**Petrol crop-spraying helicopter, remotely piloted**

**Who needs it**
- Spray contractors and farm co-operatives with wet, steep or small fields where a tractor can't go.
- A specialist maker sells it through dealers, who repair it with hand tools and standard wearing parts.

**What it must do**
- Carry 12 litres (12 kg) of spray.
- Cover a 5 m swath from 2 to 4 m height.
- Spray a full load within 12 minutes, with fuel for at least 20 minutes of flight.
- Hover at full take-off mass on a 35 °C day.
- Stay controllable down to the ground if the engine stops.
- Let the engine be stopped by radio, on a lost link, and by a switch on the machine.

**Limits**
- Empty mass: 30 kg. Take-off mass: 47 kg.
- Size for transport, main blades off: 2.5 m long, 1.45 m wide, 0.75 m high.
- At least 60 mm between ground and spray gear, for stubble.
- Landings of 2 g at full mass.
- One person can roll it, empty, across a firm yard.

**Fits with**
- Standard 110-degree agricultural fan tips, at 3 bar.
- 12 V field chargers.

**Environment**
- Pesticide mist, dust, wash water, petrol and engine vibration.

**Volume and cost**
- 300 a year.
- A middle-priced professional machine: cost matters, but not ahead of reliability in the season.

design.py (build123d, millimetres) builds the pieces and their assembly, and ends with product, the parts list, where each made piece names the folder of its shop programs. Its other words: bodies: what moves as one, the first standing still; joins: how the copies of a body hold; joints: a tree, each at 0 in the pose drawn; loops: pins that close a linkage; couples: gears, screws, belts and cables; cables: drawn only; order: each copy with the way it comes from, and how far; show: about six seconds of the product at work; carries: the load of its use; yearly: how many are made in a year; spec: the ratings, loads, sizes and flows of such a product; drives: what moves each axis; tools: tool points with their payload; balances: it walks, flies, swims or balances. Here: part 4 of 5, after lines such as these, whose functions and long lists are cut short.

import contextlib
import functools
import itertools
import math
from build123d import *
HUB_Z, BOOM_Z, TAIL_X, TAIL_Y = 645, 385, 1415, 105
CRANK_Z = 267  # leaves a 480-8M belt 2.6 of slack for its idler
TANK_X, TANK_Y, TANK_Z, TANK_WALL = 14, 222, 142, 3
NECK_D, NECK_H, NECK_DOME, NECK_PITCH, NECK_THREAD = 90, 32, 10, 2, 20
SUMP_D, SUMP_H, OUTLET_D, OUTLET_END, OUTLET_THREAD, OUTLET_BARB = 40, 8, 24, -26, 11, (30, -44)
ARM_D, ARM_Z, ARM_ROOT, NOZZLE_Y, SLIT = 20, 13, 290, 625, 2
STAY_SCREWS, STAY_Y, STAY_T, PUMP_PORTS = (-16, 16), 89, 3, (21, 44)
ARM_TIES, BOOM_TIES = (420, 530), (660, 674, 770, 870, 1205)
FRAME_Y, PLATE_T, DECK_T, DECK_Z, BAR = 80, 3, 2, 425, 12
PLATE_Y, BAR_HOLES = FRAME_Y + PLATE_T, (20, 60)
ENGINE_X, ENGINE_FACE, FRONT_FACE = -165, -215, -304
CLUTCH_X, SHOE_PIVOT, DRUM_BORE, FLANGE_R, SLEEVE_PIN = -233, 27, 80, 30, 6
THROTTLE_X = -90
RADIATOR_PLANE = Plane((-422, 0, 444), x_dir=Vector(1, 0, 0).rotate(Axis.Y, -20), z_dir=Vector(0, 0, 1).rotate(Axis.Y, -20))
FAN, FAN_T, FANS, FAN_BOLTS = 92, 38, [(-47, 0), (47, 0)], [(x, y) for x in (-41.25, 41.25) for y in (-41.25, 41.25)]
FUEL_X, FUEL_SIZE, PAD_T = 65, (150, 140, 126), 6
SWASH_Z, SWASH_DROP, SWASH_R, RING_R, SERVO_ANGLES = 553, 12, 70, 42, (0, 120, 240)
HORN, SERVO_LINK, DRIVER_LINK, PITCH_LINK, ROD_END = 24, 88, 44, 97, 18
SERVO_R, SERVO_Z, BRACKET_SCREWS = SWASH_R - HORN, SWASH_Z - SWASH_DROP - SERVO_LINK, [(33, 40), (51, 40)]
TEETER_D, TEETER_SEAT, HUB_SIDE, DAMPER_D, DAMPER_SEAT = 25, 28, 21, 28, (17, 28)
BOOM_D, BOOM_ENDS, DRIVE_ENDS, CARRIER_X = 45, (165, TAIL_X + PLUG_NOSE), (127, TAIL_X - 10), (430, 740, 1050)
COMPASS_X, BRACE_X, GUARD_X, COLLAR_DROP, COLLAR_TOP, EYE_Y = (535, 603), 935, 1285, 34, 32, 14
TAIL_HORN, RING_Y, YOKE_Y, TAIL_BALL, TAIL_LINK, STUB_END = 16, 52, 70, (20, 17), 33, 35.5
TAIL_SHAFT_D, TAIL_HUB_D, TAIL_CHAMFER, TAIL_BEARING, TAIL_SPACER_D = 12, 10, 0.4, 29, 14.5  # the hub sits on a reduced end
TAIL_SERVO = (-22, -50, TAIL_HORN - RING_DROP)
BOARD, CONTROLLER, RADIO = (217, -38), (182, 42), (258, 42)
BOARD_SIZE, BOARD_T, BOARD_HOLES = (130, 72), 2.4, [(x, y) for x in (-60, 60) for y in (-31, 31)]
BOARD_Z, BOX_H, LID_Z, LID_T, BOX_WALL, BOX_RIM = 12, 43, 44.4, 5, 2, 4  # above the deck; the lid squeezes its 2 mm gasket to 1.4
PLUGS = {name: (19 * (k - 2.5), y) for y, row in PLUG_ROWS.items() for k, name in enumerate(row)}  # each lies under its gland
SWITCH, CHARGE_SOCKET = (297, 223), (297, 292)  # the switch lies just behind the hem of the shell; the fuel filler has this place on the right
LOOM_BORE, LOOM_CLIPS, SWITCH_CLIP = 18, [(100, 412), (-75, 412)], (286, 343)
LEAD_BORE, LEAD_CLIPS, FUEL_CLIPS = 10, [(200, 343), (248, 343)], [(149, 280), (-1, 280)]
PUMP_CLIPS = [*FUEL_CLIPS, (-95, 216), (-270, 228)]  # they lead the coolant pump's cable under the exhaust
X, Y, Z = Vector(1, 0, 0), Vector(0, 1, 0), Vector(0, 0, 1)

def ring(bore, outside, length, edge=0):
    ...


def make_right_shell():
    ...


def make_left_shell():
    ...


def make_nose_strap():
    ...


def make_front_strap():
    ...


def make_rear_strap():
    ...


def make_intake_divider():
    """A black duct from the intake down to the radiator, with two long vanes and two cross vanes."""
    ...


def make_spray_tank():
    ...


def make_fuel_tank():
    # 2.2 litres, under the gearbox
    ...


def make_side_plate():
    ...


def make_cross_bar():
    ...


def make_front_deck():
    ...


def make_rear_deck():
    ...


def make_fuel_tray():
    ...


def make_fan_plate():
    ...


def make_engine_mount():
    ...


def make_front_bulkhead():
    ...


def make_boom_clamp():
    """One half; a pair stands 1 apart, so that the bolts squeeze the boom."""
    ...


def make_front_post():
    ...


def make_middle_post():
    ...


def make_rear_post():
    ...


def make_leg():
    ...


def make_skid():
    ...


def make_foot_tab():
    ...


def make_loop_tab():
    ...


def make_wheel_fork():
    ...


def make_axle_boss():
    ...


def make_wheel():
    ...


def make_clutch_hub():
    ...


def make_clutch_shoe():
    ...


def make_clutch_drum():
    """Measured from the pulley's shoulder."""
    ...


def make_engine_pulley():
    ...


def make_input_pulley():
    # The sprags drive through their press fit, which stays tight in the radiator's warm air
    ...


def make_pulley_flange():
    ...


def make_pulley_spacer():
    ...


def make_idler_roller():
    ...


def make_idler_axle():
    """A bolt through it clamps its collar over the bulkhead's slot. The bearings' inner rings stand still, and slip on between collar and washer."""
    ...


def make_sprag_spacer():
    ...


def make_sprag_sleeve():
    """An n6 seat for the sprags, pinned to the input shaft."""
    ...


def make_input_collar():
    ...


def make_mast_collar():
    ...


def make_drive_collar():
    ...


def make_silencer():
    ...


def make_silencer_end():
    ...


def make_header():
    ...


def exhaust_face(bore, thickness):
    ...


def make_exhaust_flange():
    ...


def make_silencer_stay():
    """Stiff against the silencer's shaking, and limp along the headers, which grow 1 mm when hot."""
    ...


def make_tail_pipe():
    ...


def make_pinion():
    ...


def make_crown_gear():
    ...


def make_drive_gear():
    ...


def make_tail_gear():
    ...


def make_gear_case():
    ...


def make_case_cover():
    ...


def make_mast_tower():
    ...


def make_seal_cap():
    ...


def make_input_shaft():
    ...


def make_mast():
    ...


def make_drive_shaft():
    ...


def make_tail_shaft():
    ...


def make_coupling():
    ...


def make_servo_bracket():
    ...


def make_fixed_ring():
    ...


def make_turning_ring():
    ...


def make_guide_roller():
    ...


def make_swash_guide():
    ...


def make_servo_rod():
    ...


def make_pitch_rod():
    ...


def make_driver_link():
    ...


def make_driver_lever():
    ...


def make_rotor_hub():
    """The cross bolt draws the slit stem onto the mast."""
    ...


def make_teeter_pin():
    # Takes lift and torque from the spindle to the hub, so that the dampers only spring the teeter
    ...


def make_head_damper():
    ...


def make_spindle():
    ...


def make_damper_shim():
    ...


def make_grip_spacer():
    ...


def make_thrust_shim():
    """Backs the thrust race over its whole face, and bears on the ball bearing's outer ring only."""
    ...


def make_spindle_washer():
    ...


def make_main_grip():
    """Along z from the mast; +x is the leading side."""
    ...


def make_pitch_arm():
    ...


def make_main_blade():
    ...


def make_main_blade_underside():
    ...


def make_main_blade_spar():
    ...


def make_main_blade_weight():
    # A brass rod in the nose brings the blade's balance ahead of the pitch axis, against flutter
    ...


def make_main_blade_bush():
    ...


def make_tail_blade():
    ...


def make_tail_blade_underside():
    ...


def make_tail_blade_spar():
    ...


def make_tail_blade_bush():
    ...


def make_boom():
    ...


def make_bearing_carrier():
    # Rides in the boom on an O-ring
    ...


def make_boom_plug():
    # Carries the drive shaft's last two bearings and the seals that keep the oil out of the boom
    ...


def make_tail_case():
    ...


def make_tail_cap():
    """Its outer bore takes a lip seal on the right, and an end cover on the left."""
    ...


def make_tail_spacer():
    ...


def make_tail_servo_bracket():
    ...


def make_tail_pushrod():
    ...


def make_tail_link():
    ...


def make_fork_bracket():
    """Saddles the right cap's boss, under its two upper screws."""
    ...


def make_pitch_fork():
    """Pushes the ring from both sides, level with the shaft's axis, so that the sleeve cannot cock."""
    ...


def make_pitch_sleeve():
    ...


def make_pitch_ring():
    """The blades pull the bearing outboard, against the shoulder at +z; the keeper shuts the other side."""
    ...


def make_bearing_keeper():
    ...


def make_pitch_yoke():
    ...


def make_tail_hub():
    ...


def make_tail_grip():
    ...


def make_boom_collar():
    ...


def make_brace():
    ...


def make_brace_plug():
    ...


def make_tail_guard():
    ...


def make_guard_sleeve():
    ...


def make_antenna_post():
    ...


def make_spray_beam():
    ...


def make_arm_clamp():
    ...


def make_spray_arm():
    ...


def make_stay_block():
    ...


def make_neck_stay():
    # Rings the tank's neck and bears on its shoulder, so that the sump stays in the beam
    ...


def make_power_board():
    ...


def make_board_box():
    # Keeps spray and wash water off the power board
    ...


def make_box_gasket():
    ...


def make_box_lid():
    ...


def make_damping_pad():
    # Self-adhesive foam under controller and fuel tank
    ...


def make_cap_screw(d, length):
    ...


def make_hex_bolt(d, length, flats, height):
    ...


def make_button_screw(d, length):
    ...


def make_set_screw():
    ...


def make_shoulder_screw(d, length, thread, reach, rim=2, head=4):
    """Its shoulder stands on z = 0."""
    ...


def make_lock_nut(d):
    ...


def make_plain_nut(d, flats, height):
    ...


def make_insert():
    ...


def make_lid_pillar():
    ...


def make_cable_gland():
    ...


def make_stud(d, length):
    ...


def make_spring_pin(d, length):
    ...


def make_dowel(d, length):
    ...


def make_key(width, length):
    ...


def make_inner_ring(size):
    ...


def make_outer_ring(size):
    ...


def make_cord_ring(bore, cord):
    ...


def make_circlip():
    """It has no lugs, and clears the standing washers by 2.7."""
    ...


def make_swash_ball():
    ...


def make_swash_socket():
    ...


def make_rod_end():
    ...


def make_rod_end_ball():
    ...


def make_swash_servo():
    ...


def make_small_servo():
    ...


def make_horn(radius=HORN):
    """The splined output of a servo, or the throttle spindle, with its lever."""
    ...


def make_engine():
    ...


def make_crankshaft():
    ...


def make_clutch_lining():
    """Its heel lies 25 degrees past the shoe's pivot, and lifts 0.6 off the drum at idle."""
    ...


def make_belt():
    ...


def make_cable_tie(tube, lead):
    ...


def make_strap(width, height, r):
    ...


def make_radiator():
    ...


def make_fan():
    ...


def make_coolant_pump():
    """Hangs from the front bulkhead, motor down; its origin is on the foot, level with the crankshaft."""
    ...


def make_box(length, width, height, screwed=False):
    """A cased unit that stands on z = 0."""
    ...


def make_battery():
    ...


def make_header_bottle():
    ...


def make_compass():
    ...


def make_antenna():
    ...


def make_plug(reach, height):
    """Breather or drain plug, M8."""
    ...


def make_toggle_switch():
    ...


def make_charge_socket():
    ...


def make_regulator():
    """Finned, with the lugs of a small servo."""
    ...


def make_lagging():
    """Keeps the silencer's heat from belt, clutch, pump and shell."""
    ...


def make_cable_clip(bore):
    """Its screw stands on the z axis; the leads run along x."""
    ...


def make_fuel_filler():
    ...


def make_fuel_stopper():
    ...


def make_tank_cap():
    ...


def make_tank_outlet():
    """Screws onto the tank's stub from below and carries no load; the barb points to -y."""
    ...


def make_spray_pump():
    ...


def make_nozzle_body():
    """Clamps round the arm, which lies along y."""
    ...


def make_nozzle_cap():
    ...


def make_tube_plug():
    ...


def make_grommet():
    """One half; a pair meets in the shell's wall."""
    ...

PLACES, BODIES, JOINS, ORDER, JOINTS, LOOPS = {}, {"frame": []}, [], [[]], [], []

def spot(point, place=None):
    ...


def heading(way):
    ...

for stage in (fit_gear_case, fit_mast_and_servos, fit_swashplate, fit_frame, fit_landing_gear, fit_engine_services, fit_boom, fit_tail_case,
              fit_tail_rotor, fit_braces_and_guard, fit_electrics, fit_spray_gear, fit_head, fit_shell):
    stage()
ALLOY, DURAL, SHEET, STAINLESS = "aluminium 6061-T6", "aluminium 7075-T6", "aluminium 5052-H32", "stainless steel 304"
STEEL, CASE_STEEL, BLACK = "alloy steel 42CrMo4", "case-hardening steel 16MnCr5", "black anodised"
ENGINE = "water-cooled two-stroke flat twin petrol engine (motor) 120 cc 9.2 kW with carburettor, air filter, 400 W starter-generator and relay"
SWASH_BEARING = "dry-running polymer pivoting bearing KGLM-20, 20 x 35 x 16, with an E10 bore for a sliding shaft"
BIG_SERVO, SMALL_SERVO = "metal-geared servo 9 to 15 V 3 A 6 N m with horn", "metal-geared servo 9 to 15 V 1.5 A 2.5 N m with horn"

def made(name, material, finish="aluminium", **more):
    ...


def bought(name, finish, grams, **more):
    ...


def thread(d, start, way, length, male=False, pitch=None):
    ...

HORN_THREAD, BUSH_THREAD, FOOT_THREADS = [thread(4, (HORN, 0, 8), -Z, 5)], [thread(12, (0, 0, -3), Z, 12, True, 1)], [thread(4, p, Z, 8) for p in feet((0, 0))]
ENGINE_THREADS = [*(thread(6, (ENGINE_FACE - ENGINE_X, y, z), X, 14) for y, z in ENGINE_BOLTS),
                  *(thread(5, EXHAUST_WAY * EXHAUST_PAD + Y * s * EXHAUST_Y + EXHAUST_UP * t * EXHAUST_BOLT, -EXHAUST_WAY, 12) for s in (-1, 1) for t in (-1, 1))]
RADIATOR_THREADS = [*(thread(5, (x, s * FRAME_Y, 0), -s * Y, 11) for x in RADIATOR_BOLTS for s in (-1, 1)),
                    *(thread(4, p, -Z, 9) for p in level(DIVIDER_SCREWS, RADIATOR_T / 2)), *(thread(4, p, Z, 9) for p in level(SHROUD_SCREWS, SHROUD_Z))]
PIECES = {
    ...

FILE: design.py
    **made("Boom plug", ALLOY),
    **made("Tail case", ALLOY),
    **made("Tail cap", ALLOY),
    **made("Tail spacer", ALLOY),
    **made("Tail servo bracket", ALLOY),
    **made("Tail pushrod", DURAL),
    **made("Tail link", DURAL),
    **made("Fork bracket", ALLOY),
    **made("Pitch fork", DURAL),
    **made("Pitch sleeve", "phosphor bronze", "bronze"),
    **made("Pitch ring", DURAL),
    **made("Bearing keeper", STAINLESS, "steel"),
    **made("Pitch yoke", DURAL),
    **made("Tail hub", STEEL, "steel"),
    **made("Tail grip", DURAL),
    **made("Boom collar", ALLOY),
    **made("Brace", ALLOY, BLACK),
    **made("Brace plug", ALLOY),
    **made("Tail guard", STEEL, "zinc steel"),
    **made("Guard sleeve", "PVC", "#b5242c plastic"),
    **made("Antenna post", ALLOY),
    **made("Spray beam", SHEET),
    **made("Arm clamp", ALLOY),
    **made("Spray arm", ALLOY, BLACK),
    **made("Stay block", ALLOY),
    **made("Neck stay", ALLOY),
    **made("Power board", "FR4", "green plastic"),
    **made("Board box", "PA12", "black plastic"),
    **made("Box gasket", "foam", "black rubber"),  # closed-cell nitrile sponge
    **made("Box lid", "acetal (POM)", "black plastic"),
    **made("Damping pad", "foam", "black rubber"),
    "Antenna": bought("satellite antenna puck 5 V", "white plastic", 60, threads=[thread(4, (0, 0, -25), -Z, 15, True)]),
    "Arm plug": bought("ribbed end plug for 20 x 1 tube", "black plastic", 2, material="LDPE"),
    "Arm tie": bought("cable tie 4 x 150", "white plastic", 1, material="PA6", flexible=True),
    "Battery": bought("flanged LiFePO4 starter battery 12.8 V 6 Ah with protection board, thermistor and keyed plugs", "blue plastic", 720),
    "Bearing 6001 inner": bought("sealed ball bearing 6001-2RS C4, 12 x 28 x 8", "steel", 8),
    "Bearing 6001 outer": bought("sealed ball bearing 6001-2RS C4, 12 x 28 x 8", "steel", 14),
    "Bearing 6809 inner": bought("sealed ball bearing 6809, 45 x 58 x 7", "steel", 16),
    "Bearing 6809 outer": bought("sealed ball bearing 6809, 45 x 58 x 7", "steel", 24),
    "Bearing CSK17 inner": bought("sprag freewheel bearing CSK17, 17 x 40 x 12, 30 N m", "steel", 22),
    "Bearing CSK17 outer": bought("sprag freewheel bearing CSK17, 17 x 40 x 12, 30 N m", "steel", 48),
    "Belt": bought("high-power toothed belt HTD 480-8M-25, aramid cord, 1,500 N working pull", "black rubber", 68, material="rubber"),
    "Blade bolt": bought("shoulder screw ISO 7379 12 x 35, M10, 12.9", "steel", 52, threads=[thread(10, (0, 0, 0), -Z, 16, True)]),
    "Board spacer": bought("hexagon spacer M3 x 10, brass", "brass", 2, threads=[thread(3, (0, 0, 0), Z, 10)]),
    "Boom tie": bought("cable tie 4 x 200", "white plastic", 1, material="PA6", flexible=True),
    "Breather": bought("breather plug M8", "brass", 9, threads=[thread(8, (0, 0, 0), -Z, 5, True)]),
    "Charge socket": bought("keyed and capped charging socket 12 V with 10 A fuse, M12 x 1 bush", "black plastic", 15, threads=BUSH_THREAD),
    "Circlip": bought("constant-section retaining ring without lugs, for a DIN 471 groove 45 x 1.75", "steel", 7, material="stainless spring steel 301", flexible=True),
    "Clutch lining": bought("moulded friction lining, 2 mm", "brown plastic", 4),
    "Compass": bought("sealed compass module 5 V", "white plastic", 95),
    "Coolant pump": bought("brushless coolant pump 12 V 18 W", "black plastic", 260),
    "Crankshaft": bought(ENGINE, "steel", 650, threads=[thread(12, (0, 0, 18), Z, 9, True, 1.25)]),
    "Drain plug": bought("magnetic drain plug M8 with bonded seal", "steel", 7, threads=[thread(8, (0, 0, 0), -Z, 5, True)]),
    "End cover": bought("rubber-coated bore end cover 18 x 4 NBR", "black rubber", 2, material="rubber NBR"),
    "Engine": bought(ENGINE, "dark grey paint", 3900, material="aluminium", threads=ENGINE_THREADS),
    "Exhaust gasket": bought("graphite exhaust gasket, 1.2 mm", "dark grey paint", 2, material="graphite"),
    "Fan": bought("sealed axial fan 92 x 92 x 38, 12 V 42 W, 4 m3/min at 130 Pa", "black plastic", 230),
    "Flight controller": bought("helicopter flight controller 5 V 2 W with gyros, barometer and governor", "orange plastic", 110),
    "Fuel filler": bought("self-closing petrol filler coupling, M12 x 1 bush", "brass", 22, material="brass", threads=BUSH_THREAD),
    "Fuel stopper": bought("expanding petrol tank stopper with weighted pickup, vent and filler tubes", "black rubber", 25, material="rubber NBR"),
    "Garter spring": bought("garter spring, coil 5, wire 1.1, free bore 22, 73 N on 32", "steel", 7, material="spring steel"),
    "Grommet": bought("top-hat rubber grommet 7 x 10 EPDM", "black rubber", 1, material="rubber EPDM"),
    "Guide pin": bought("shoulder screw 5 x 32, M4 x 20", "steel", 9, threads=[thread(4, (0, 0, 0), -Z, 20, True)]),
    "Header bottle": bought("coolant header bottle 100 ml with pressure cap, filled", "white plastic", 130, threads=FOOT_THREADS),
    "Hub bolt": bought("shoulder screw ISO 7379 8 x 40, M6, 12.9", "steel", 23, threads=[thread(6, (0, 0, 0), -Z, 11, True)]),
    "Ignition unit": bought("twin ignition unit 6 to 14.4 V 1.5 A", "aluminium", 190, threads=FOOT_THREADS),
    "Key 4x16": bought("parallel key DIN 6885 4 x 4 x 16", "steel", 2),
    "Key 5x14": bought("parallel key DIN 6885 5 x 5 x 14", "steel", 3),
    "Lagging": bought("basalt-fibre heat-shield tape, 750 C, wound 6 thick", "dark grey paint", 160, material="basalt fibre"),
    "Lead clip": bought("nylon cable clamp, 10 mm", "black plastic", 1, material="PA6"),
    "Lid pillar": bought("hexagon pillar M3 x 30, male and female, brass", "brass", 6, threads=[thread(3, (0, 0, 0), -Z, 6, True), thread(3, (0, 0, 30), -Z, 8)]),
    "Link pivot": bought("shoulder screw 5 x 8, M4", "steel", 4, threads=[thread(4, (0, 0, 0), -Z, 5, True)]),
    "Lip seal": bought("shaft lip seal 12 x 24 x 7 NBR", "black rubber", 5, material="rubber NBR"),
    "Loom clip": bought("nylon cable clamp, 18 mm", "black plastic", 2, material="PA6"),
    "Main fuse": bought("sealed fuse holder with 30 A fuse", "black plastic", 30, threads=FOOT_THREADS),
    "Nozzle body": bought("clamp-on anti-drip nozzle body for 20 mm tube", "black plastic", 38, threads=[thread(20, (0, 0, -52), -Z, 8, True, 1.5)]),
    "Nozzle cap": bought("nozzle cap with 110-015 fan tip", "#1f8a72 plastic", 8, threads=[thread(20, (0, 0, -52), -Z, 8, pitch=1.5)]),
    "Outlet gasket": bought("sealing washer 15 x 23.5 x 2 FKM", "black rubber", 1, material="rubber FKM"),
    "Pin 3x16": bought("coiled spring pin ISO 8748 3 x 16", "blackened steel", 0.7),
    "Pin 3x20": bought("hardened dowel pin ISO 8734 3 m6 x 20", "steel", 1.1),
    "Pin 4x20": bought("coiled spring pin ISO 8748 4 x 20", "blackened steel", 1.5),
    "Pin 6x32": bought("coiled spring pin ISO 8748 6 x 32", "blackened steel", 5.3),
    "Radiator": bought("aluminium radiator 250 x 144, core 32, with fan rails and temperature sensor, filled", "black paint", 1150, material="aluminium", threads=RADIATOR_THREADS),
    "Radio": bought("receiver and telemetry radio 5 V 1 W", "black plastic", 55, threads=FOOT_THREADS),
    "Regulator": bought("potted rectifier and charge regulator 14.2 V 28 A with output fuse", "aluminium", 120),
    "Rod end": bought("rod end M4 male, wide ball", "black plastic", 4, material="steel", threads=[thread(4, (9, 0, 0), X, ROD_END + 1, True)]),
    "Rod end ball": bought("rod end M4 male, wide ball", "steel", 3),
    "Sealing washer": bought("white sealing washer 3 x 6 x 1 EPDM", "white plastic", 0.1, material="rubber EPDM"),
    "Shoulder screw": bought("shoulder screw 8 x 16, M6", "steel", 11, threads=[thread(6, (0, 0, 0), -Z, 6, True)]),
    "Small horn": bought(SMALL_SERVO, "aluminium", 7, threads=HORN_THREAD),
    "Small servo": bought(SMALL_SERVO, "black plastic", 68),
    "Speed sensor": bought("Hall speed sensor M8 5 V", "steel", 15, threads=[thread(8, (0, 0, 0), -Z, 30, True)]),
    "Spray pump": bought("diaphragm pump 12 V 30 W, 2 l/min at 4 bar, with strainer, flow meter and tees", "black plastic", 480, threads=FOOT_THREADS),
    "Stop switch": bought("sealed master and ignition toggle switch OFF-ON-ON, 12 V 30 A, M12 x 1 bush", "steel", 45, threads=BUSH_THREAD),
    "Swash ball": bought(SWASH_BEARING, "#d9c98a plastic", 6, material="PA6"),
    "Swash horn": bought(BIG_SERVO, "aluminium", 10, threads=HORN_THREAD),
    "Swash servo": bought(BIG_SERVO, "black plastic", 190),
    "Swash socket": bought(SWASH_BEARING, "black plastic", 6, material="PA6-GF30"),
    "Tail blade bolt": bought("shoulder screw 6 x 20, M5, 12.9", "steel", 8, threads=[thread(5, (0, 0, 0), -Z, 9.5, True)]),
    "Tail horn": bought(SMALL_SERVO, "aluminium", 5, threads=[thread(4, (TAIL_HORN, 0, 8), -Z, 5)]),
    "Tail lip seal": bought("shaft lip seal 8 x 16 x 5 FKM", "black rubber", 2, material="rubber FKM"),
    "Tail shaft seal": bought("shaft lip seal 12 x 18 x 3 FKM", "black rubber", 1.5, material="rubber FKM"),
    "Tail thrust housing race": bought("thrust ball bearing F8-16M, 8 x 16 x 5", "steel", 1.5),
    "Tail thrust shaft race": bought("thrust ball bearing F8-16M, 8 x 16 x 5", "steel", 2.5),
    "Tail thrust shim": bought("shim washer 13 x 16 x 0.5", "steel", 0.3),
    "Tank cap": bought("vented screw cap 90 x 2 with sealing liner", "white plastic", 45, material="HDPE", threads=[thread(NECK_D, (0, 0, NECK_H), -Z, NECK_THREAD, pitch=NECK_PITCH)]),
    "Tank outlet": bought("self-closing quick coupling, M24 x 1.5 cap, with plug-in elbow for 8 mm hose, polypropylene", "black plastic", 16,
                          threads=[thread(OUTLET_D, (0, 0, OUTLET_END), Z, OUTLET_THREAD - 2, pitch=1.5)]),
    "Tank strap": bought("hook-and-loop strap 25 x 600", "black rubber", 14, material="fabric"),
    "Teeter bush": bought("PTFE-lined bronze plain bush ISO 3547, 25 x 28 x 10", "bronze", 10, material="bronze"),
    "Throttle lever": bought(ENGINE, "steel", 10, threads=HORN_THREAD),
    "Thrust housing race": bought("thrust ball bearing 51201, 12 x 28 x 11, packed with grease", "steel", 12),
    "Thrust shaft race": bought("thrust ball bearing 51201, 12 x 28 x 11, packed with grease", "steel", 22),
    "Wide washer": bought("washer ISO 7093 M4, stainless", "steel", 1),
    "Bearing 688 inner": bought("sealed ball bearing 688-2RS, 8 x 16 x 5", "steel", 1),
    "Bearing 688 outer": bought("sealed ball bearing 688-2RS, 8 x 16 x 5", "steel", 3),
    "Bearing 698 inner": bought("sealed ball bearing 698-2RS, 8 x 19 x 6", "steel", 2),
    "Bearing 698 outer": bought("sealed ball bearing 698-2RS, 8 x 19 x 6", "steel", 5),
    "Bearing 6004 inner": bought("sealed ball bearing 6004-2RS, 20 x 42 x 12", "steel", 22),
    "Bearing 6004 outer": bought("sealed ball bearing 6004-2RS, 20 x 42 x 12", "steel", 47),
    "Bearing 6201 inner": bought("sealed ball bearing 6201-2RS, 12 x 32 x 10", "steel", 12),
    "Bearing 6201 outer": bought("sealed ball bearing 6201-2RS, 12 x 32 x 10", "steel", 25),
    "Bearing 6801 inner": bought("sealed ball bearing 6801-2RS, 12 x 21 x 5", "steel", 2),
    "Bearing 6801 outer": bought("sealed ball bearing 6801-2RS, 12 x 21 x 5", "steel", 4),
    "Bearing 6802 inner": bought("sealed ball bearing 6802-2RS, 15 x 24 x 5", "steel", 3),
    "Bearing 6802 outer": bought("sealed ball bearing 6802-2RS, 15 x 24 x 5", "steel", 4),
    "Bearing 6900 inner": bought("sealed ball bearing 6900-2RS, 10 x 22 x 6", "steel", 3),
    "Bearing 6900 outer": bought("sealed ball bearing 6900-2RS, 10 x 22 x 6", "steel", 7),
    "Bearing 6902 inner": bought("sealed ball bearing 6902-2RS, 15 x 28 x 7", "steel", 6),
    "Bearing 6902 outer": bought("sealed ball bearing 6902-2RS, 15 x 28 x 7", "steel", 10),
    "Bolt M8x60": {"bought": "ISO4017 M8x60"},
    "Button screw M3x8": {"bought": "ISO7380 M3x8"},
    "Button screw M4x6": {"bought": "ISO7380 M4x6"},
    "Button screw M4x8": {"bought": "ISO7380 M4x8"},
    "Button screw M4x16": {"bought": "ISO7380 M4x16"},
    "Button screw M5x10": {"bought": "ISO7380 M5x10"},
    "Button screw M5x12": {"bought": "ISO7380 M5x12"},
    "Cable gland": {"bought": "GLAND M12"},
    "Cap O-ring": {"bought": "ORING 29.5x1.5"},
    "Carrier O-ring": {"bought": "ORING 36.5x3"},
    "Cover O-ring": {"bought": "ORING 145.5x2"},
    "Crank nut": {"bought": "ISO4035 M12x1.25"},
    "Dowel": {"bought": "ISO2338 4x10"},
    "Lock nut M3": {"bought": "ISO10511 M3"},
    "Lock nut M4": {"bought": "ISO10511 M4"},
    "Lock nut M5": {"bought": "ISO7040 M5"},
    "Lock nut M6": {"bought": "ISO7040 M6"},
    "Lock nut M8": {"bought": "ISO7040 M8"},
    "Lock nut M10": {"bought": "ISO7040 M10"},
    "Panel nut": {"bought": "ISO4035 M12x1"},
    "Plug O-ring": {"bought": "ORING 36.5x1.5"},
    "Screw M3x6": {"bought": "ISO4762 M3x6"},
    "Screw M3x10": {"bought": "ISO4762 M3x10"},
    "Screw M3x14": {"bought": "ISO4762 M3x14"},
    "Screw M4x8": {"bought": "ISO4762 M4x8"},
    "Screw M4x10": {"bought": "ISO4762 M4x10"},
    "Screw M4x12": {"bought": "ISO4762 M4x12"},
    "Screw M4x14": {"bought": "ISO4762 M4x14"},
    "Screw M4x16": {"bought": "ISO4762 M4x16"},
    "Screw M4x20": {"bought": "ISO4762 M4x20"},
    "Screw M4x25": {"bought": "ISO4762 M4x25"},
    "Screw M4x35": {"bought": "ISO4762 M4x35"},
    "Screw M4x50": {"bought": "ISO4762 M4x50"},
    "Screw M5x12": {"bought": "ISO4762 M5x12"},
    "Screw M5x16": {"bought": "ISO4762 M5x16"},
    "Screw M5x25": {"bought": "ISO4762 M5x25"},
    "Screw M5x65": {"bought": "ISO4762 M5x65"},
    "Screw M6x20": {"bought": "ISO4762 M6x20"},
    "Screw M8x20": {"bought": "ISO4762 M8x20"},
    "Seam insert": {"bought": "INSERT M3x4"},
    "Seam screw": {"bought": "ISO7380 M3x8", "finish": "white paint"},
    "Sensor nut": {"bought": "ISO4035 M8"},
    "Set screw": {"bought": "ISO4026 M4x6"},
    "Tail cap O-ring": {"bought": "ORING 35.5x1.5"},
    "Tower O-ring": {"bought": "ORING 47.5x1.5"},
    "Washer M4": {"bought": "ISO7089 M4"},
    "Washer M5": {"bought": "ISO7089 M5"},
    "Washer M6": {"bought": "ISO7089 M6"},
    "Washer M8": {"bought": "ISO7089 M8"},
}


def copies(name, piece):
    return [place * piece for place in PLACES[name]]


if __name__ == "__main__":
    assembly = Compound(children=[
        *copies("Right shell", make_right_shell()),  # Right shell
        *copies("Left shell", make_left_shell()),  # Left shell
        *copies("Nose strap", make_nose_strap()),  # Nose strap
        *copies("Front strap", make_front_strap()),  # Front strap
        *copies("Rear strap", make_rear_strap()),  # Rear strap
        *copies("Intake divider", make_intake_divider()),  # Intake divider
        *copies("Spray tank", make_spray_tank()),  # Spray tank
        *copies("Fuel tank", make_fuel_tank()),  # Fuel tank
        *copies("Side plate", make_side_plate()),  # Side plate
        *copies("Cross bar", make_cross_bar()),  # Cross bar
        *copies("Front deck", make_front_deck()),  # Front deck
        *copies("Rear deck", make_rear_deck()),  # Rear deck
        *copies("Fuel tray", make_fuel_tray()),  # Fuel tray
        *copies("Fan plate", make_fan_plate()),  # Fan plate
        *copies("Engine mount", make_engine_mount()),  # Engine mount
        *copies("Front bulkhead", make_front_bulkhead()),  # Front bulkhead
        *copies("Boom clamp", make_boom_clamp()),  # Boom clamp
        *copies("Front post", make_front_post()),  # Front post
        *copies("Middle post", make_middle_post()),  # Middle post
        *copies("Rear post", make_rear_post()),  # Rear post
        *copies("Leg", make_leg()),  # Leg
        *copies("Skid", make_skid()),  # Skid
        *copies("Foot tab", make_foot_tab()),  # Foot tab
        *copies("Loop tab", make_loop_tab()),  # Loop tab
        *copies("Wheel fork", make_wheel_fork()),  # Wheel fork
        *copies("Axle boss", make_axle_boss()),  # Axle boss
        *copies("Wheel", make_wheel()),  # Wheel
        *copies("Clutch hub", make_clutch_hub()),  # Clutch hub
        *copies("Clutch shoe", make_clutch_shoe()),  # Clutch shoe
        *copies("Clutch drum", make_clutch_drum()),  # Clutch drum
        *copies("Engine pulley", make_engine_pulley()),  # Engine pulley
        *copies("Input pulley", make_input_pulley()),  # Input pulley
        *copies("Pulley flange", make_pulley_flange()),  # Pulley flange
        *copies("Pulley spacer", make_pulley_spacer()),  # Pulley spacer
        *copies("Idler roller", make_idler_roller()),  # Idler roller
        *copies("Idler axle", make_idler_axle()),  # Idler axle
        *copies("Sprag spacer", make_sprag_spacer()),  # Sprag spacer
        *copies("Sprag sleeve", make_sprag_sleeve()),  # Sprag sleeve
        *copies("Input collar", make_input_collar()),  # Input collar
        *copies("Mast collar", make_mast_collar()),  # Mast collar
        *copies("Drive collar", make_drive_collar()),  # Drive collar
        *copies("Silencer", make_silencer()),  # Silencer
        *copies("Silencer end", make_silencer_end()),  # Silencer end
        *copies("Silencer stay", make_silencer_stay()),  # Silencer stay
        *copies("Header", make_header()),  # Header
        *copies("Exhaust flange", make_exhaust_flange()),  # Exhaust flange
        *copies("Tail pipe", make_tail_pipe()),  # Tail pipe
        *copies("Pinion", make_pinion()),  # Pinion
        *copies("Crown gear", make_crown_gear()),  # Crown gear
        *copies("Drive gear", make_drive_gear()),  # Drive gear
        *copies("Tail gear", make_tail_gear()),  # Tail gear
        *copies("Gear case", make_gear_case()),  # Gear case
        *copies("Case cover", make_case_cover()),  # Case cover
        *copies("Mast tower", make_mast_tower()),  # Mast tower
        *copies("Seal cap", make_seal_cap()),  # Seal cap
        *copies("Input shaft", make_input_shaft()),  # Input shaft
        *copies("Mast", make_mast()),  # Mast
        *copies("Drive shaft", make_drive_shaft()),  # Drive shaft
        *copies("Tail shaft", make_tail_shaft()),  # Tail shaft
        *copies("Coupling", make_coupling()),  # Coupling
        *copies("Servo bracket", make_servo_bracket()),  # Servo bracket
        *copies("Fixed ring", make_fixed_ring()),  # Fixed ring
        *copies("Turning ring", make_turning_ring()),  # Turning ring
        *copies("Guide roller", make_guide_roller()),  # Guide roller
        *copies("Swash guide", make_swash_guide()),  # Swash guide
        *copies("Servo rod", make_servo_rod()),  # Servo rod
        *copies("Pitch rod", make_pitch_rod()),  # Pitch rod
        *copies("Driver link", make_driver_link()),  # Driver link
        *copies("Driver lever", make_driver_lever()),  # Driver lever
        *copies("Rotor hub", make_rotor_hub()),  # Rotor hub
        *copies("Teeter pin", make_teeter_pin()),  # Teeter pin
        *copies("Head damper", make_head_damper()),  # Head damper
        *copies("Spindle", make_spindle()),  # Spindle
        *copies("Damper shim", make_damper_shim()),  # Damper shim
        *copies("Grip spacer", make_grip_spacer()),  # Grip spacer
        *copies("Thrust shim", make_thrust_shim()),  # Thrust shim
        *copies("Spindle washer", make_spindle_washer()),  # Spindle washer
        *copies("Main grip", make_main_grip()),  # Main grip
        *copies("Pitch arm", make_pitch_arm()),  # Pitch arm
        *copies("Main blade", make_main_blade()),  # Main blade
        *copies("Main blade underside", make_main_blade_underside()),  # Main blade underside
        *copies("Main blade spar", make_main_blade_spar()),  # Main blade spar
        *copies("Main blade weight", make_main_blade_weight()),  # Main blade weight
        *copies("Main blade bush", make_main_blade_bush()),  # Main blade bush
        *copies("Tail blade", make_tail_blade()),  # Tail blade
        *copies("Tail blade underside", make_tail_blade_underside()),  # Tail blade underside
        *copies("Tail blade spar", make_tail_blade_spar()),  # Tail blade spar
        *copies("Tail blade bush", make_tail_blade_bush()),  # Tail blade bush
        *copies("Boom", make_boom()),  # Boom
        *copies("Bearing carrier", make_bearing_carrier()),  # Bearing carrier
        *copies("Boom plug", make_boom_plug()),  # Boom plug
        *copies("Tail case", make_tail_case()),  # Tail case
        *copies("Tail cap", make_tail_cap()),  # Tail cap
        *copies("Tail spacer", make_tail_spacer()),  # Tail spacer
        *copies("Tail servo bracket", make_tail_servo_bracket()),  # Tail servo bracket

        *copies("Tail pushrod", make_tail_pushrod()),  # Tail pushrod
        *copies("Tail link", make_tail_link()),  # Tail link
        *copies("Fork bracket", make_fork_bracket()),  # Fork bracket
        *copies("Pitch fork", make_pitch_fork()),  # Pitch fork
        *copies("Pitch sleeve", make_pitch_sleeve()),  # Pitch sleeve
        *copies("Pitch ring", make_pitch_ring()),  # Pitch ring
        *copies("Bearing keeper", make_bearing_keeper()),  # Bearing keeper
        *copies("Pitch yoke", make_pitch_yoke()),  # Pitch yoke
        *copies("Tail hub", make_tail_hub()),  # Tail hub
        *copies("Tail grip", make_tail_grip()),  # Tail grip
        *copies("Boom collar", make_boom_collar()),  # Boom collar
        *copies("Brace", make_brace()),  # Brace
        *copies("Brace plug", make_brace_plug()),  # Brace plug
        *copies("Tail guard", make_tail_guard()),  # Tail guard
        *copies("Guard sleeve", make_guard_sleeve()),  # Guard sleeve
        *copies("Antenna post", make_antenna_post()),  # Antenna post
        *copies("Spray beam", make_spray_beam()),  # Spray beam
        *copies("Arm clamp", make_arm_clamp()),  # Arm clamp
        *copies("Spray arm", make_spray_arm()),  # Spray arm
        *copies("Stay block", make_stay_block()),  # Stay block
        *copies("Neck stay", make_neck_stay()),  # Neck stay
        *copies("Power board", make_power_board()),  # Power board
        *copies("Board box", make_board_box()),  # Board box
        *copies("Box gasket", make_box_gasket()),  # Box gasket
        *copies("Box lid", make_box_lid()),  # Box lid
        *copies("Damping pad", make_damping_pad()),  # Damping pad
        *copies("Antenna", make_antenna()),  # Antenna
        *copies("Arm plug", make_tube_plug()),  # Arm plug
        *copies("Arm tie", make_cable_tie(ARM_D, 11)),  # Arm tie
        *copies("Battery", make_battery()),  # Battery
        *copies("Bearing 6809 inner", make_inner_ring("6809")),  # Bearing 6809 inner
        *copies("Bearing 6809 outer", make_outer_ring("6809")),  # Bearing 6809 outer
        *copies("Bearing CSK17 inner", make_inner_ring("CSK17")),  # Bearing CSK17 inner
        *copies("Bearing CSK17 outer", make_outer_ring("CSK17")),  # Bearing CSK17 outer
        *copies("Belt", make_belt()),  # Belt
        *copies("Blade bolt", make_shoulder_screw(12, 35, 10, 16, 3, 8)),  # Blade bolt
        *copies("Board spacer", make_plain_nut(3, 5.5, 10)),  # Board spacer
        *copies("Boom tie", make_cable_tie(BOOM_D, 5)),  # Boom tie
        *copies("Breather", make_plug(5, 10)),  # Breather
        *copies("Charge socket", make_charge_socket()),  # Charge socket
        *copies("Circlip", make_circlip()),  # Circlip
        *copies("Clutch lining", make_clutch_lining()),  # Clutch lining
        *copies("Compass", make_compass()),  # Compass
        *copies("Coolant pump", make_coolant_pump()),  # Coolant pump
        *copies("Crankshaft", make_crankshaft()),  # Crankshaft
        *copies("Drain plug", make_plug(5, 5)),  # Drain plug
        *copies("End cover", ring(0, 18, 4, 0.4)),  # End cover
        *copies("Engine", make_engine()),  # Engine
        *copies("Exhaust gasket", exhaust_face(20, 1)),  # Exhaust gasket
        *copies("Fan", make_fan()),  # Fan
        *copies("Flight controller", make_box(70, 54, 24)),  # Flight controller
        *copies("Fuel filler", make_fuel_filler()),  # Fuel filler
        *copies("Fuel stopper", make_fuel_stopper()),  # Fuel stopper
        *copies("Garter spring", make_cord_ring(32, 5)),  # Garter spring
        *copies("Grommet", make_grommet()),  # Grommet
        *copies("Guide pin", make_shoulder_screw(5, 32, 4, 20)),  # Guide pin
        *copies("Header bottle", make_header_bottle()),  # Header bottle
        *copies("Hub bolt", make_shoulder_screw(8, 40, 6, 11, 2.5, 5.5)),  # Hub bolt
        *copies("Ignition unit", make_box(52, 48, 26, True)),  # Ignition unit
        *copies("Key 4x16", make_key(4, 16)),  # Key 4x16
        *copies("Key 5x14", make_key(5, 14)),  # Key 5x14
        *copies("Lagging", make_lagging()),  # Lagging
        *copies("Lead clip", make_cable_clip(LEAD_BORE)),  # Lead clip
        *copies("Lid pillar", make_lid_pillar()),  # Lid pillar
        *copies("Link pivot", make_shoulder_screw(5, 8, 4, 5)),  # Link pivot
        *copies("Lip seal", ring(12, 24, 7, 0.4)),  # Lip seal
        *copies("Loom clip", make_cable_clip(LOOM_BORE)),  # Loom clip
        *copies("Main fuse", make_box(20, 48, 22, True)),  # Main fuse
        *copies("Nozzle body", make_nozzle_body()),  # Nozzle body
        *copies("Nozzle cap", make_nozzle_cap()),  # Nozzle cap
        *copies("Outlet gasket", ring(15, 23.5, 2)),  # Outlet gasket
        *copies("Pin 3x16", make_spring_pin(3, 16)),  # Pin 3x16
        *copies("Pin 3x20", make_dowel(3, 20)),  # Pin 3x20
        *copies("Pin 4x20", make_spring_pin(4, 20)),  # Pin 4x20
        *copies("Pin 6x32", make_spring_pin(6, 32)),  # Pin 6x32
        *copies("Radiator", make_radiator()),  # Radiator
        *copies("Radio", make_box(56, 46, 18, True)),  # Radio
        *copies("Regulator", make_regulator()),  # Regulator
        *copies("Rod end", make_rod_end()),  # Rod end
        *copies("Rod end ball", make_rod_end_ball()),  # Rod end ball
        *copies("Sealing washer", ring(3, 6, 1)),  # Sealing washer
        *copies("Shoulder screw", make_shoulder_screw(8, 16, 6, 6)),  # Shoulder screw
        *copies("Small horn", make_horn()),  # Small horn
        *copies("Small servo", make_small_servo()),  # Small servo
        *copies("Speed sensor", make_stud(8, 30)),  # Speed sensor
        *copies("Spray pump", make_spray_pump()),  # Spray pump
        *copies("Stop switch", make_toggle_switch()),  # Stop switch
        *copies("Swash ball", make_swash_ball()),  # Swash ball
        *copies("Swash horn", make_horn()),  # Swash horn
        *copies("Swash servo", make_swash_servo()),  # Swash servo
        *copies("Swash socket", make_swash_socket()),  # Swash socket
        *copies("Tail blade bolt", make_shoulder_screw(6, 20, 5, 9.5, 2, 4.5)),  # Tail blade bolt
        *copies("Tail horn", make_horn(TAIL_HORN)),  # Tail horn
        *copies("Tail lip seal", ring(8, 16, 5, 0.4)),  # Tail lip seal
        *copies("Tail shaft seal", ring(TAIL_SHAFT_D, 18, 3, 0.4)),  # Tail shaft seal
        *copies("Tail thrust housing race", ring(8.2, 16, 1.5)),  # Tail thrust housing race
        *copies("Tail thrust shaft race", ring(8, 15.8, 3.5)),  # Tail thrust shaft race
        *copies("Tail thrust shim", ring(13, 16, 0.5)),  # Tail thrust shim
        *copies("Tank cap", make_tank_cap()),  # Tank cap
        *copies("Tank outlet", make_tank_outlet()),  # Tank outlet
        *copies("Tank strap", make_strap(FUEL_SIZE[1], FUEL_SIZE[2] + PAD_T, 24)),  # Tank strap
        *copies("Teeter bush", ring(TEETER_D, TEETER_SEAT, 10, 0.4)),  # Teeter bush
        *copies("Throttle lever", make_horn()),  # Throttle lever
        *copies("Thrust housing race", ring(14, 28, 3.5)),  # Thrust housing race
        *copies("Thrust shaft race", ring(12, 27.8, 7.5)),  # Thrust shaft race
        *copies("Wide washer", ring(4.3, 12, 1)),  # Wide washer
        *copies("Bearing 688 inner", make_inner_ring("688")),  # Bearing 688 inner
        *copies("Bearing 688 outer", make_outer_ring("688")),  # Bearing 688 outer
        *copies("Bearing 698 inner", make_inner_ring("698")),  # Bearing 698 inner
        *copies("Bearing 698 outer", make_outer_ring("698")),  # Bearing 698 outer
        *copies("Bearing 6001 inner", make_inner_ring("6001")),  # Bearing 6001 inner
        *copies("Bearing 6001 outer", make_outer_ring("6001")),  # Bearing 6001 outer
        *copies("Bearing 6004 inner", make_inner_ring("6004")),  # Bearing 6004 inner
        *copies("Bearing 6004 outer", make_outer_ring("6004")),  # Bearing 6004 outer
        *copies("Bearing 6201 inner", make_inner_ring("6201")),  # Bearing 6201 inner
        *copies("Bearing 6201 outer", make_outer_ring("6201")),  # Bearing 6201 outer
        *copies("Bearing 6801 inner", make_inner_ring("6801")),  # Bearing 6801 inner
        *copies("Bearing 6801 outer", make_outer_ring("6801")),  # Bearing 6801 outer
        *copies("Bearing 6802 inner", make_inner_ring("6802")),  # Bearing 6802 inner
        *copies("Bearing 6802 outer", make_outer_ring("6802")),  # Bearing 6802 outer
        *copies("Bearing 6900 inner", make_inner_ring("6900")),  # Bearing 6900 inner
        *copies("Bearing 6900 outer", make_outer_ring("6900")),  # Bearing 6900 outer
        *copies("Bearing 6902 inner", make_inner_ring("6902")),  # Bearing 6902 inner
        *copies("Bearing 6902 outer", make_outer_ring("6902")),  # Bearing 6902 outer
        *copies("Bolt M8x60", make_hex_bolt(8, 60, 13, 5.3)),  # Bolt M8x60
        *copies("Button screw M3x8", make_button_screw(3, 8)),  # Button screw M3x8
        *copies("Button screw M4x6", make_button_screw(4, 6)),  # Button screw M4x6
        *copies("Button screw M4x8", make_button_screw(4, 8)),  # Button screw M4x8
        *copies("Button screw M4x16", make_button_screw(4, 16)),  # Button screw M4x16
        *copies("Button screw M5x10", make_button_screw(5, 10)),  # Button screw M5x10
        *copies("Button screw M5x12", make_button_screw(5, 12)),  # Button screw M5x12
        *copies("Cable gland", make_cable_gland()),  # Cable gland
        *copies("Cap O-ring", make_cord_ring(29.5, 1.5)),  # Cap O-ring
        *copies("Carrier O-ring", make_cord_ring(36.5, 3)),  # Carrier O-ring
        *copies("Cover O-ring", make_cord_ring(145.5, 2)),  # Cover O-ring
        *copies("Crank nut", make_plain_nut(12, 18, 6)),  # Crank nut
        *copies("Dowel", make_dowel(4, 10)),  # Dowel
        *copies("Lock nut M3", make_lock_nut(3)),  # Lock nut M3
        *copies("Lock nut M4", make_lock_nut(4)),  # Lock nut M4
        *copies("Lock nut M5", make_lock_nut(5)),  # Lock nut M5
        *copies("Lock nut M6", make_lock_nut(6)),  # Lock nut M6
        *copies("Lock nut M8", make_lock_nut(8)),  # Lock nut M8
        *copies("Lock nut M10", make_lock_nut(10)),  # Lock nut M10
        *copies("Panel nut", make_plain_nut(12, 18, 6)),  # Panel nut
        *copies("Plug O-ring", make_cord_ring(36.5, 1.5)),  # Plug O-ring
        *copies("Screw M3x6", make_cap_screw(3, 6)),  # Screw M3x6
        *copies("Screw M3x10", make_cap_screw(3, 10)),  # Screw M3x10
        *copies("Screw M3x14", make_cap_screw(3, 14)),  # Screw M3x14
        *copies("Screw M4x8", make_cap_screw(4, 8)),  # Screw M4x8
        *copies("Screw M4x10", make_cap_screw(4, 10)),  # Screw M4x10
        *copies("Screw M4x12", make_cap_screw(4, 12)),  # Screw M4x12
        *copies("Screw M4x14", make_cap_screw(4, 14)),  # Screw M4x14
        *copies("Screw M4x16", make_cap_screw(4, 16)),  # Screw M4x16
        *copies("Screw M4x20", make_cap_screw(4, 20)),  # Screw M4x20
        *copies("Screw M4x25", make_cap_screw(4, 25)),  # Screw M4x25
        *copies("Screw M4x35", make_cap_screw(4, 35)),  # Screw M4x35
        *copies("Screw M4x50", make_cap_screw(4, 50)),  # Screw M4x50
        *copies("Screw M5x12", make_cap_screw(5, 12)),  # Screw M5x12
        *copies("Screw M5x16", make_cap_screw(5, 16)),  # Screw M5x16
        *copies("Screw M5x25", make_cap_screw(5, 25)),  # Screw M5x25
        *copies("Screw M5x65", make_cap_screw(5, 65)),  # Screw M5x65
        *copies("Screw M6x20", make_cap_screw(6, 20)),  # Screw M6x20
        *copies("Screw M8x20", make_cap_screw(8, 20)),  # Screw M8x20
        *copies("Seam insert", make_insert()),  # Seam insert
        *copies("Seam screw", make_button_screw(3, 8)),  # Seam screw
        *copies("Sensor nut", make_plain_nut(8, 13, 4)),  # Sensor nut
        *copies("Set screw", make_set_screw()),  # Set screw
        *copies("Tail cap O-ring", make_cord_ring(35.5, 1.5)),  # Tail cap O-ring
        *copies("Tower O-ring", make_cord_ring(47.5, 1.5)),  # Tower O-ring
        *copies("Washer M4", ring(4.3, 9, 0.8)),  # Washer M4
        *copies("Washer M5", ring(5.3, 10, 1)),  # Washer M5
        *copies("Washer M6", ring(6.4, 12, 1.6)),  # Washer M6
        *copies("Washer M8", ring(8.4, 16, 1.6)),  # Washer M8
    ])


# ======== Leads and hoses
def lead(d, points, finish="black rubber"):
    """At each point it runs along the circle through that point and its neighbours."""
    points = [Vector(p) for p in points]
    ways = [(b - a) / (b - a).length ** 2 for a, b in zip(points, points[1:])]
    return {"d": d, "finish": finish, "through": [["frame", spot(p), heading((a + b).normalized())] for p, a, b in zip(points, ways[:1] + ways, ways + ways[-1:])]}


def socket(name):
    """The first points of a lead, from its plug on the power board up through its gland."""
    base = Vector(*BOARD, DECK_Z + DECK_T)
    return [base + Vector(*PLUGS[name], z) for z in (BOARD_Z + BOARD_T + 3, LID_Z, LID_Z + LID_T + 17, LID_Z + LID_T + 23)]


def under_boom(y, end):
    """From the frame aft through the ties, and round each collar."""
    ties = [(x, y, BOOM_Z - 25.5) for x in BOOM_TIES]
    round_collars = [(x, math.copysign(31, y), BOOM_Z - 8) for x in (*COMPASS_X, BRACE_X, GUARD_X)]
    return sorted(p for p in [(400, 20 * y, BOOM_Z + 5), *ties, *round_collars, (1120, 8 * y, BOOM_Z - 44), *((x, 11 * y, BOOM_Z - 28) for x in (632, 898, 1245))] if p[0] < end)


def spray_hoses(s):
    """Tank to strainer, and flow meter to nozzle; the left pair loops forward, the right pair aft."""
    reach, z = OUTLET_BARB
    suction = [(0, TANK_Y - reach, z), (4, TANK_Y - reach - 20, z - 4), (40, 128, -56), (76, 50, -36)]
    feed = [(88, 135, 8), (82, 270, -6), (40, 360, 10), *((15.6, y + run, ARM_Z) for y in ARM_TIES for run in (-3, 3)), (12, 566, ARM_Z - 15), (0, NOZZLE_Y - 30, ARM_Z - 34)]
    suction, feed = ([(TANK_X + s * x, s * y, TANK_Z + z) for x, y, z in run] for run in (suction, feed))
    inlet, outlet = ([(TANK_X + s * x, -66, TANK_Z + z) for x in (26, 48)] for z in PUMP_PORTS)
    return [lead(11, suction + inlet[::-1], HOSE), lead(11, outlet + feed, HOSE)]


def on_radiator(*points):
    return [RADIATOR_PLANE.from_local_coords(p) for p in points]


def servo_tail(k):
    return [Vector(SERVO_R, t, SERVO_Z + 30).rotate(Axis.Z, SERVO_ANGLES[k - 1]) for t in (90, 74)]


def loom(s, y, z):
    """Forward through the two clips on one side, at this place in the bundle."""
    (back, height), (front, _) = LOOM_CLIPS
    return [(x, s * (PLATE_Y + LOOM_BORE / 2 + 1.5) + y, height + LOOM_BORE / 2 + 5 + z) for x in (back + 16, back, front, front - 14)]


def down_the_side(k, x):
    return [(LEAD_CLIPS[k][0] - LEAD_BORE / 2 - 5 + x, -PLATE_Y - LEAD_BORE / 2 - 1.5, LEAD_CLIPS[k][1] + z) for z in (18, 0, -18)]


def to_the_switch(x, y, z):
    """Down through the rear clip at this place in the bundle, in through the window, and onto the terminal at this height."""
    clip = [(SWITCH_CLIP[0] - LOOM_BORE / 2 - 5 + x, -PLATE_Y - LOOM_BORE / 2 - 1.5 + y, SWITCH_CLIP[1] + run) for run in (22, 0, -16)]
    bow = [(248 + x, -92 + y, 290 + z), (236 + x, -58, 266 + z), (264 + x, -14, 248 + z)]
    return clip + bow + [(SWITCH[0] - 4, -28, SWITCH[1] + z + 4), (SWITCH[0], 30 - PLATE_Y, SWITCH[1] + z)]


def along_the_side(clips):
    return [(x + run, -PLATE_Y - LEAD_BORE / 2 - 1.5, z + LEAD_BORE / 2 + 5) for x, z in clips for run in (14, 0, -14)]


HOSE = "#b9c4c9 plastic"
CABLES = [
    lead(7, [(-220, -40, 474), (-242, -36, 473), (-268, -57, 447), (-238, -81, 431), (-194, -68, 440)], "red rubber"),  # battery to main fuse
    lead(7, [(-146, -68, 440), (-127, -72, 439)] + loom(-1, 0, 5)[::-1] + [(176, -95, 425), (232, -129, 407)] + to_the_switch(-1, -4.8, -9), "red rubber"),  # on to the master switch
    lead(7, socket("battery") + [(279, -78, 530), (302, -101, 524), (303, -97, 427)] + to_the_switch(4.4, 2, 0), "red rubber"),
    lead(4, socket("stop switch") + [(252, -81, 517), (261, -101, 501), (264, -90, 420)] + to_the_switch(-4.2, 3.6, 9)),
    lead(4, [(CHARGE_SOCKET[0], -PLATE_Y - 9, CHARGE_SOCKET[1]), (293, -108, 290), (262, -114, 274), (228, -96, 256), (222, -56, 244), (252, -24, 230), (282, -36, 228), (291, -53, 228)]),
    lead(5, socket("fans") + [(157, -83, 522), (143, -108, 502), (135, -113, 433)] + loom(-1, -5.9, -0.8) + [(-200, -104, 424), (-280, -98, 432), (-335, -80, 436)]
         + on_radiator((FANS[1][0] + 6, -64, -36), (FANS[1][0], -FAN / 2, -38))),
    lead(4, on_radiator((24, -FAN / 2, -38), (14, -64, -38), (-14, -64, -38), (-24, -FAN / 2, -38))),  # on to the front fan
    lead(5, socket("spray pump") + [(199, -81, 520), (196, -89, 519), (192, -96, 420)] + down_the_side(0, -2) + [(170, -86, 292), (119, -94, 211), (96, -50, 195), (103, 31, 175), (60, 45, 170), (38, 45, 172)]),
    lead(4, socket("coolant pump") + [(228, -80, 516), (231, -102, 503), (235, -94, 420)] + down_the_side(1, 0) + [(204, -105, 298)] + along_the_side(PUMP_CLIPS[:3]) + [(ENGINE_X, -89.5, 217)]
         + along_the_side(PUMP_CLIPS[3:]) + [(-318, -84, 228), (-336, -40, 228), (-338, 10, 230), (-338, 30, 230)]),
    lead(4, socket("ignition") + [(182, -42, 532), (166, 20, 534), (145, 87, 476)] + loom(1, 0, 4) + [(-109, 70, 435), (-120, 62, 440)]),
    lead(3, socket("servo 1") + [(196, 6, 520), (130, 66, 496), (84, 96, 484)] + servo_tail(1)),
    lead(3, socket("servo 2") + [(172, -34, 518), (130, -74, 504), (50, -108, 490), (-50, -88, 492), (-102, -30, 486)] + servo_tail(2)),
    lead(3, socket("servo 3") + [(154, -28, 512), (124, -62, 490), (80, -94, 482)] + servo_tail(3)),
    lead(3, socket("throttle servo") + [(216, -40, 526), (186, -88, 526), (164, -104, 490), (146, -98, 434)] + loom(-1, -2.5, -5.6) + [(-102, -112, 402), (-100, -128, 366), (-100, -113.5, 355)]),
    lead(2.8, socket("tail servo") + [(258, -34, 518), (300, -32, 498), (340, -24, 440)] + under_boom(-1.5, TAIL_X) + [(1335, -49, 374), (TAIL_X - 60, TAIL_SERVO[1], 373)]),
    lead(6, socket("controller") + [(250, 8, 526), (218, 32, 510), (204, 36, 478), (202, 36, 457)]),
    lead(3, [(230, 50, 438), (224, 50, 440), (217, 50, 442)]),  # radio
    lead(3, [(515, 0, 430), (480, 4, 432), (320, 30, 460), (240, 28, 454), (217, 26, 447)]),  # compass
    lead(2.8, [(217, 62, 447), (240, 62, 454), (320, 56, 450)] + under_boom(1.5, BRACE_X) + [(918, 30, 378), (922, 24, 425), (922, 16, 449)]),  # antenna
    lead(3, [(-333, -FLANGE_R, 385), (-344, -FLANGE_R - 4, 388), (-338, -58, 406), (-290, -68, 420), (-250, -77, 443), (-200, -92, 432)] + loom(-1, 2, -5.6)[::-1] + [(130, -82, 436), (130, 10, 450), (147, 28, 445)]),  # rotor speed
    lead(3, on_radiator((125, 0, 0), (145, 0, 0)) + [(-258, -34, 500), (-222, -82, 474), (-150, -88, 432)] + loom(-1, 5.6, -0.5)[::-1] + [(126, -72, 450), (122, 40, 458), (147, 54, 445)]),  # coolant heat
    lead(3, [(TANK_X, -66, 196), (50, -62, 200), (104, -90, 201), (184, -100, 276)] + down_the_side(0, 2.8)[::-1] + [(182, -90, 420), (150, -86, 446), (140, -50, 458), (140, -6, 460), (156, 9, 452), (166, 15, 448)]),  # flow meter
    lead(3, [(147, 62, 445), (134, 70, 444), (128, 90, 434)] + loom(1, 0, -3) + [(-98, 88, 433), (-97, 66, 432), (-96, 52, 405), (-100, 46, 350), (-108, 20, 332), (-119, 12, 330)]),  # starter relay
    lead(3, [(-128, 72, 436), (-130, 92, 430), (-150, 93, 388), (-154, 62, 376), (-190, 38, 335), (-195, 32, 304.5)]),  # crank pickup
    lead(7, [(-120, 0, 440), (-105, 12, 438), (-96, 33, 426), (-96, 42, 400), (-96, 33, 351), (-108, 12, 326), (-119, 4, 322)], "red rubber"),  # starter
    lead(6, [(-119, -8, 316), (-98, 0, 310), (-87, 29, 292), (-88, 66, 299), (-88, 75, 315)]),  # generator to regulator
    lead(5, [(-119, 10, 311), (-109, 18, 307), (-104, 40, 293), (-106, 68, 301), (-106, 75, 315)], "red rubber"),  # regulator to the battery lead's stud
    lead(6, [(-140, 72, 440), (-140, 105, 434), (-155, 180, 340), (ENGINE_X, 190, CRANK_Z + 10)]),  # plug leads
    lead(6, [(-160, 72, 440), (-160, 98, 425), (-166, 94, 376), (-170, 50, 362), (-170, -90, 362), (-168, -178, 335), (ENGINE_X, -190, CRANK_Z + 10)]),
    lead(6, [(176, 0, 298), (198, 14, 298), (196, 72, 292), *((x, 89.5, 290) for x in (168, 149, -1, -22)), (-70, 62, 270), (THROTTLE_X, 19, CRANK_Z)], "yellow rubber"),  # fuel
    lead(6, [(176, 6, 287.5), (200, 10, 282), (285, 21, 249), (SWITCH[0], 44, SWITCH[1] + 2), (SWITCH[0], 61, SWITCH[1])], "yellow rubber"),  # filler
    lead(6, [(176, -6, 287.5), (177, -6, 288), (216, -5, 352), (244, -58, 343), (224, -43, 259), (220, -36, 200)], "yellow rubber"),  # vent, open below the frame
    lead(14, [(-338, 84, CRANK_Z + 8), (-325, 106, 284), (-296, 132, 296), (-244, 146, 335), (-186, 105, 362), (-156, 66, 333), (-151, 60, CRANK_Z + 52)]),  # coolant: pump to engine
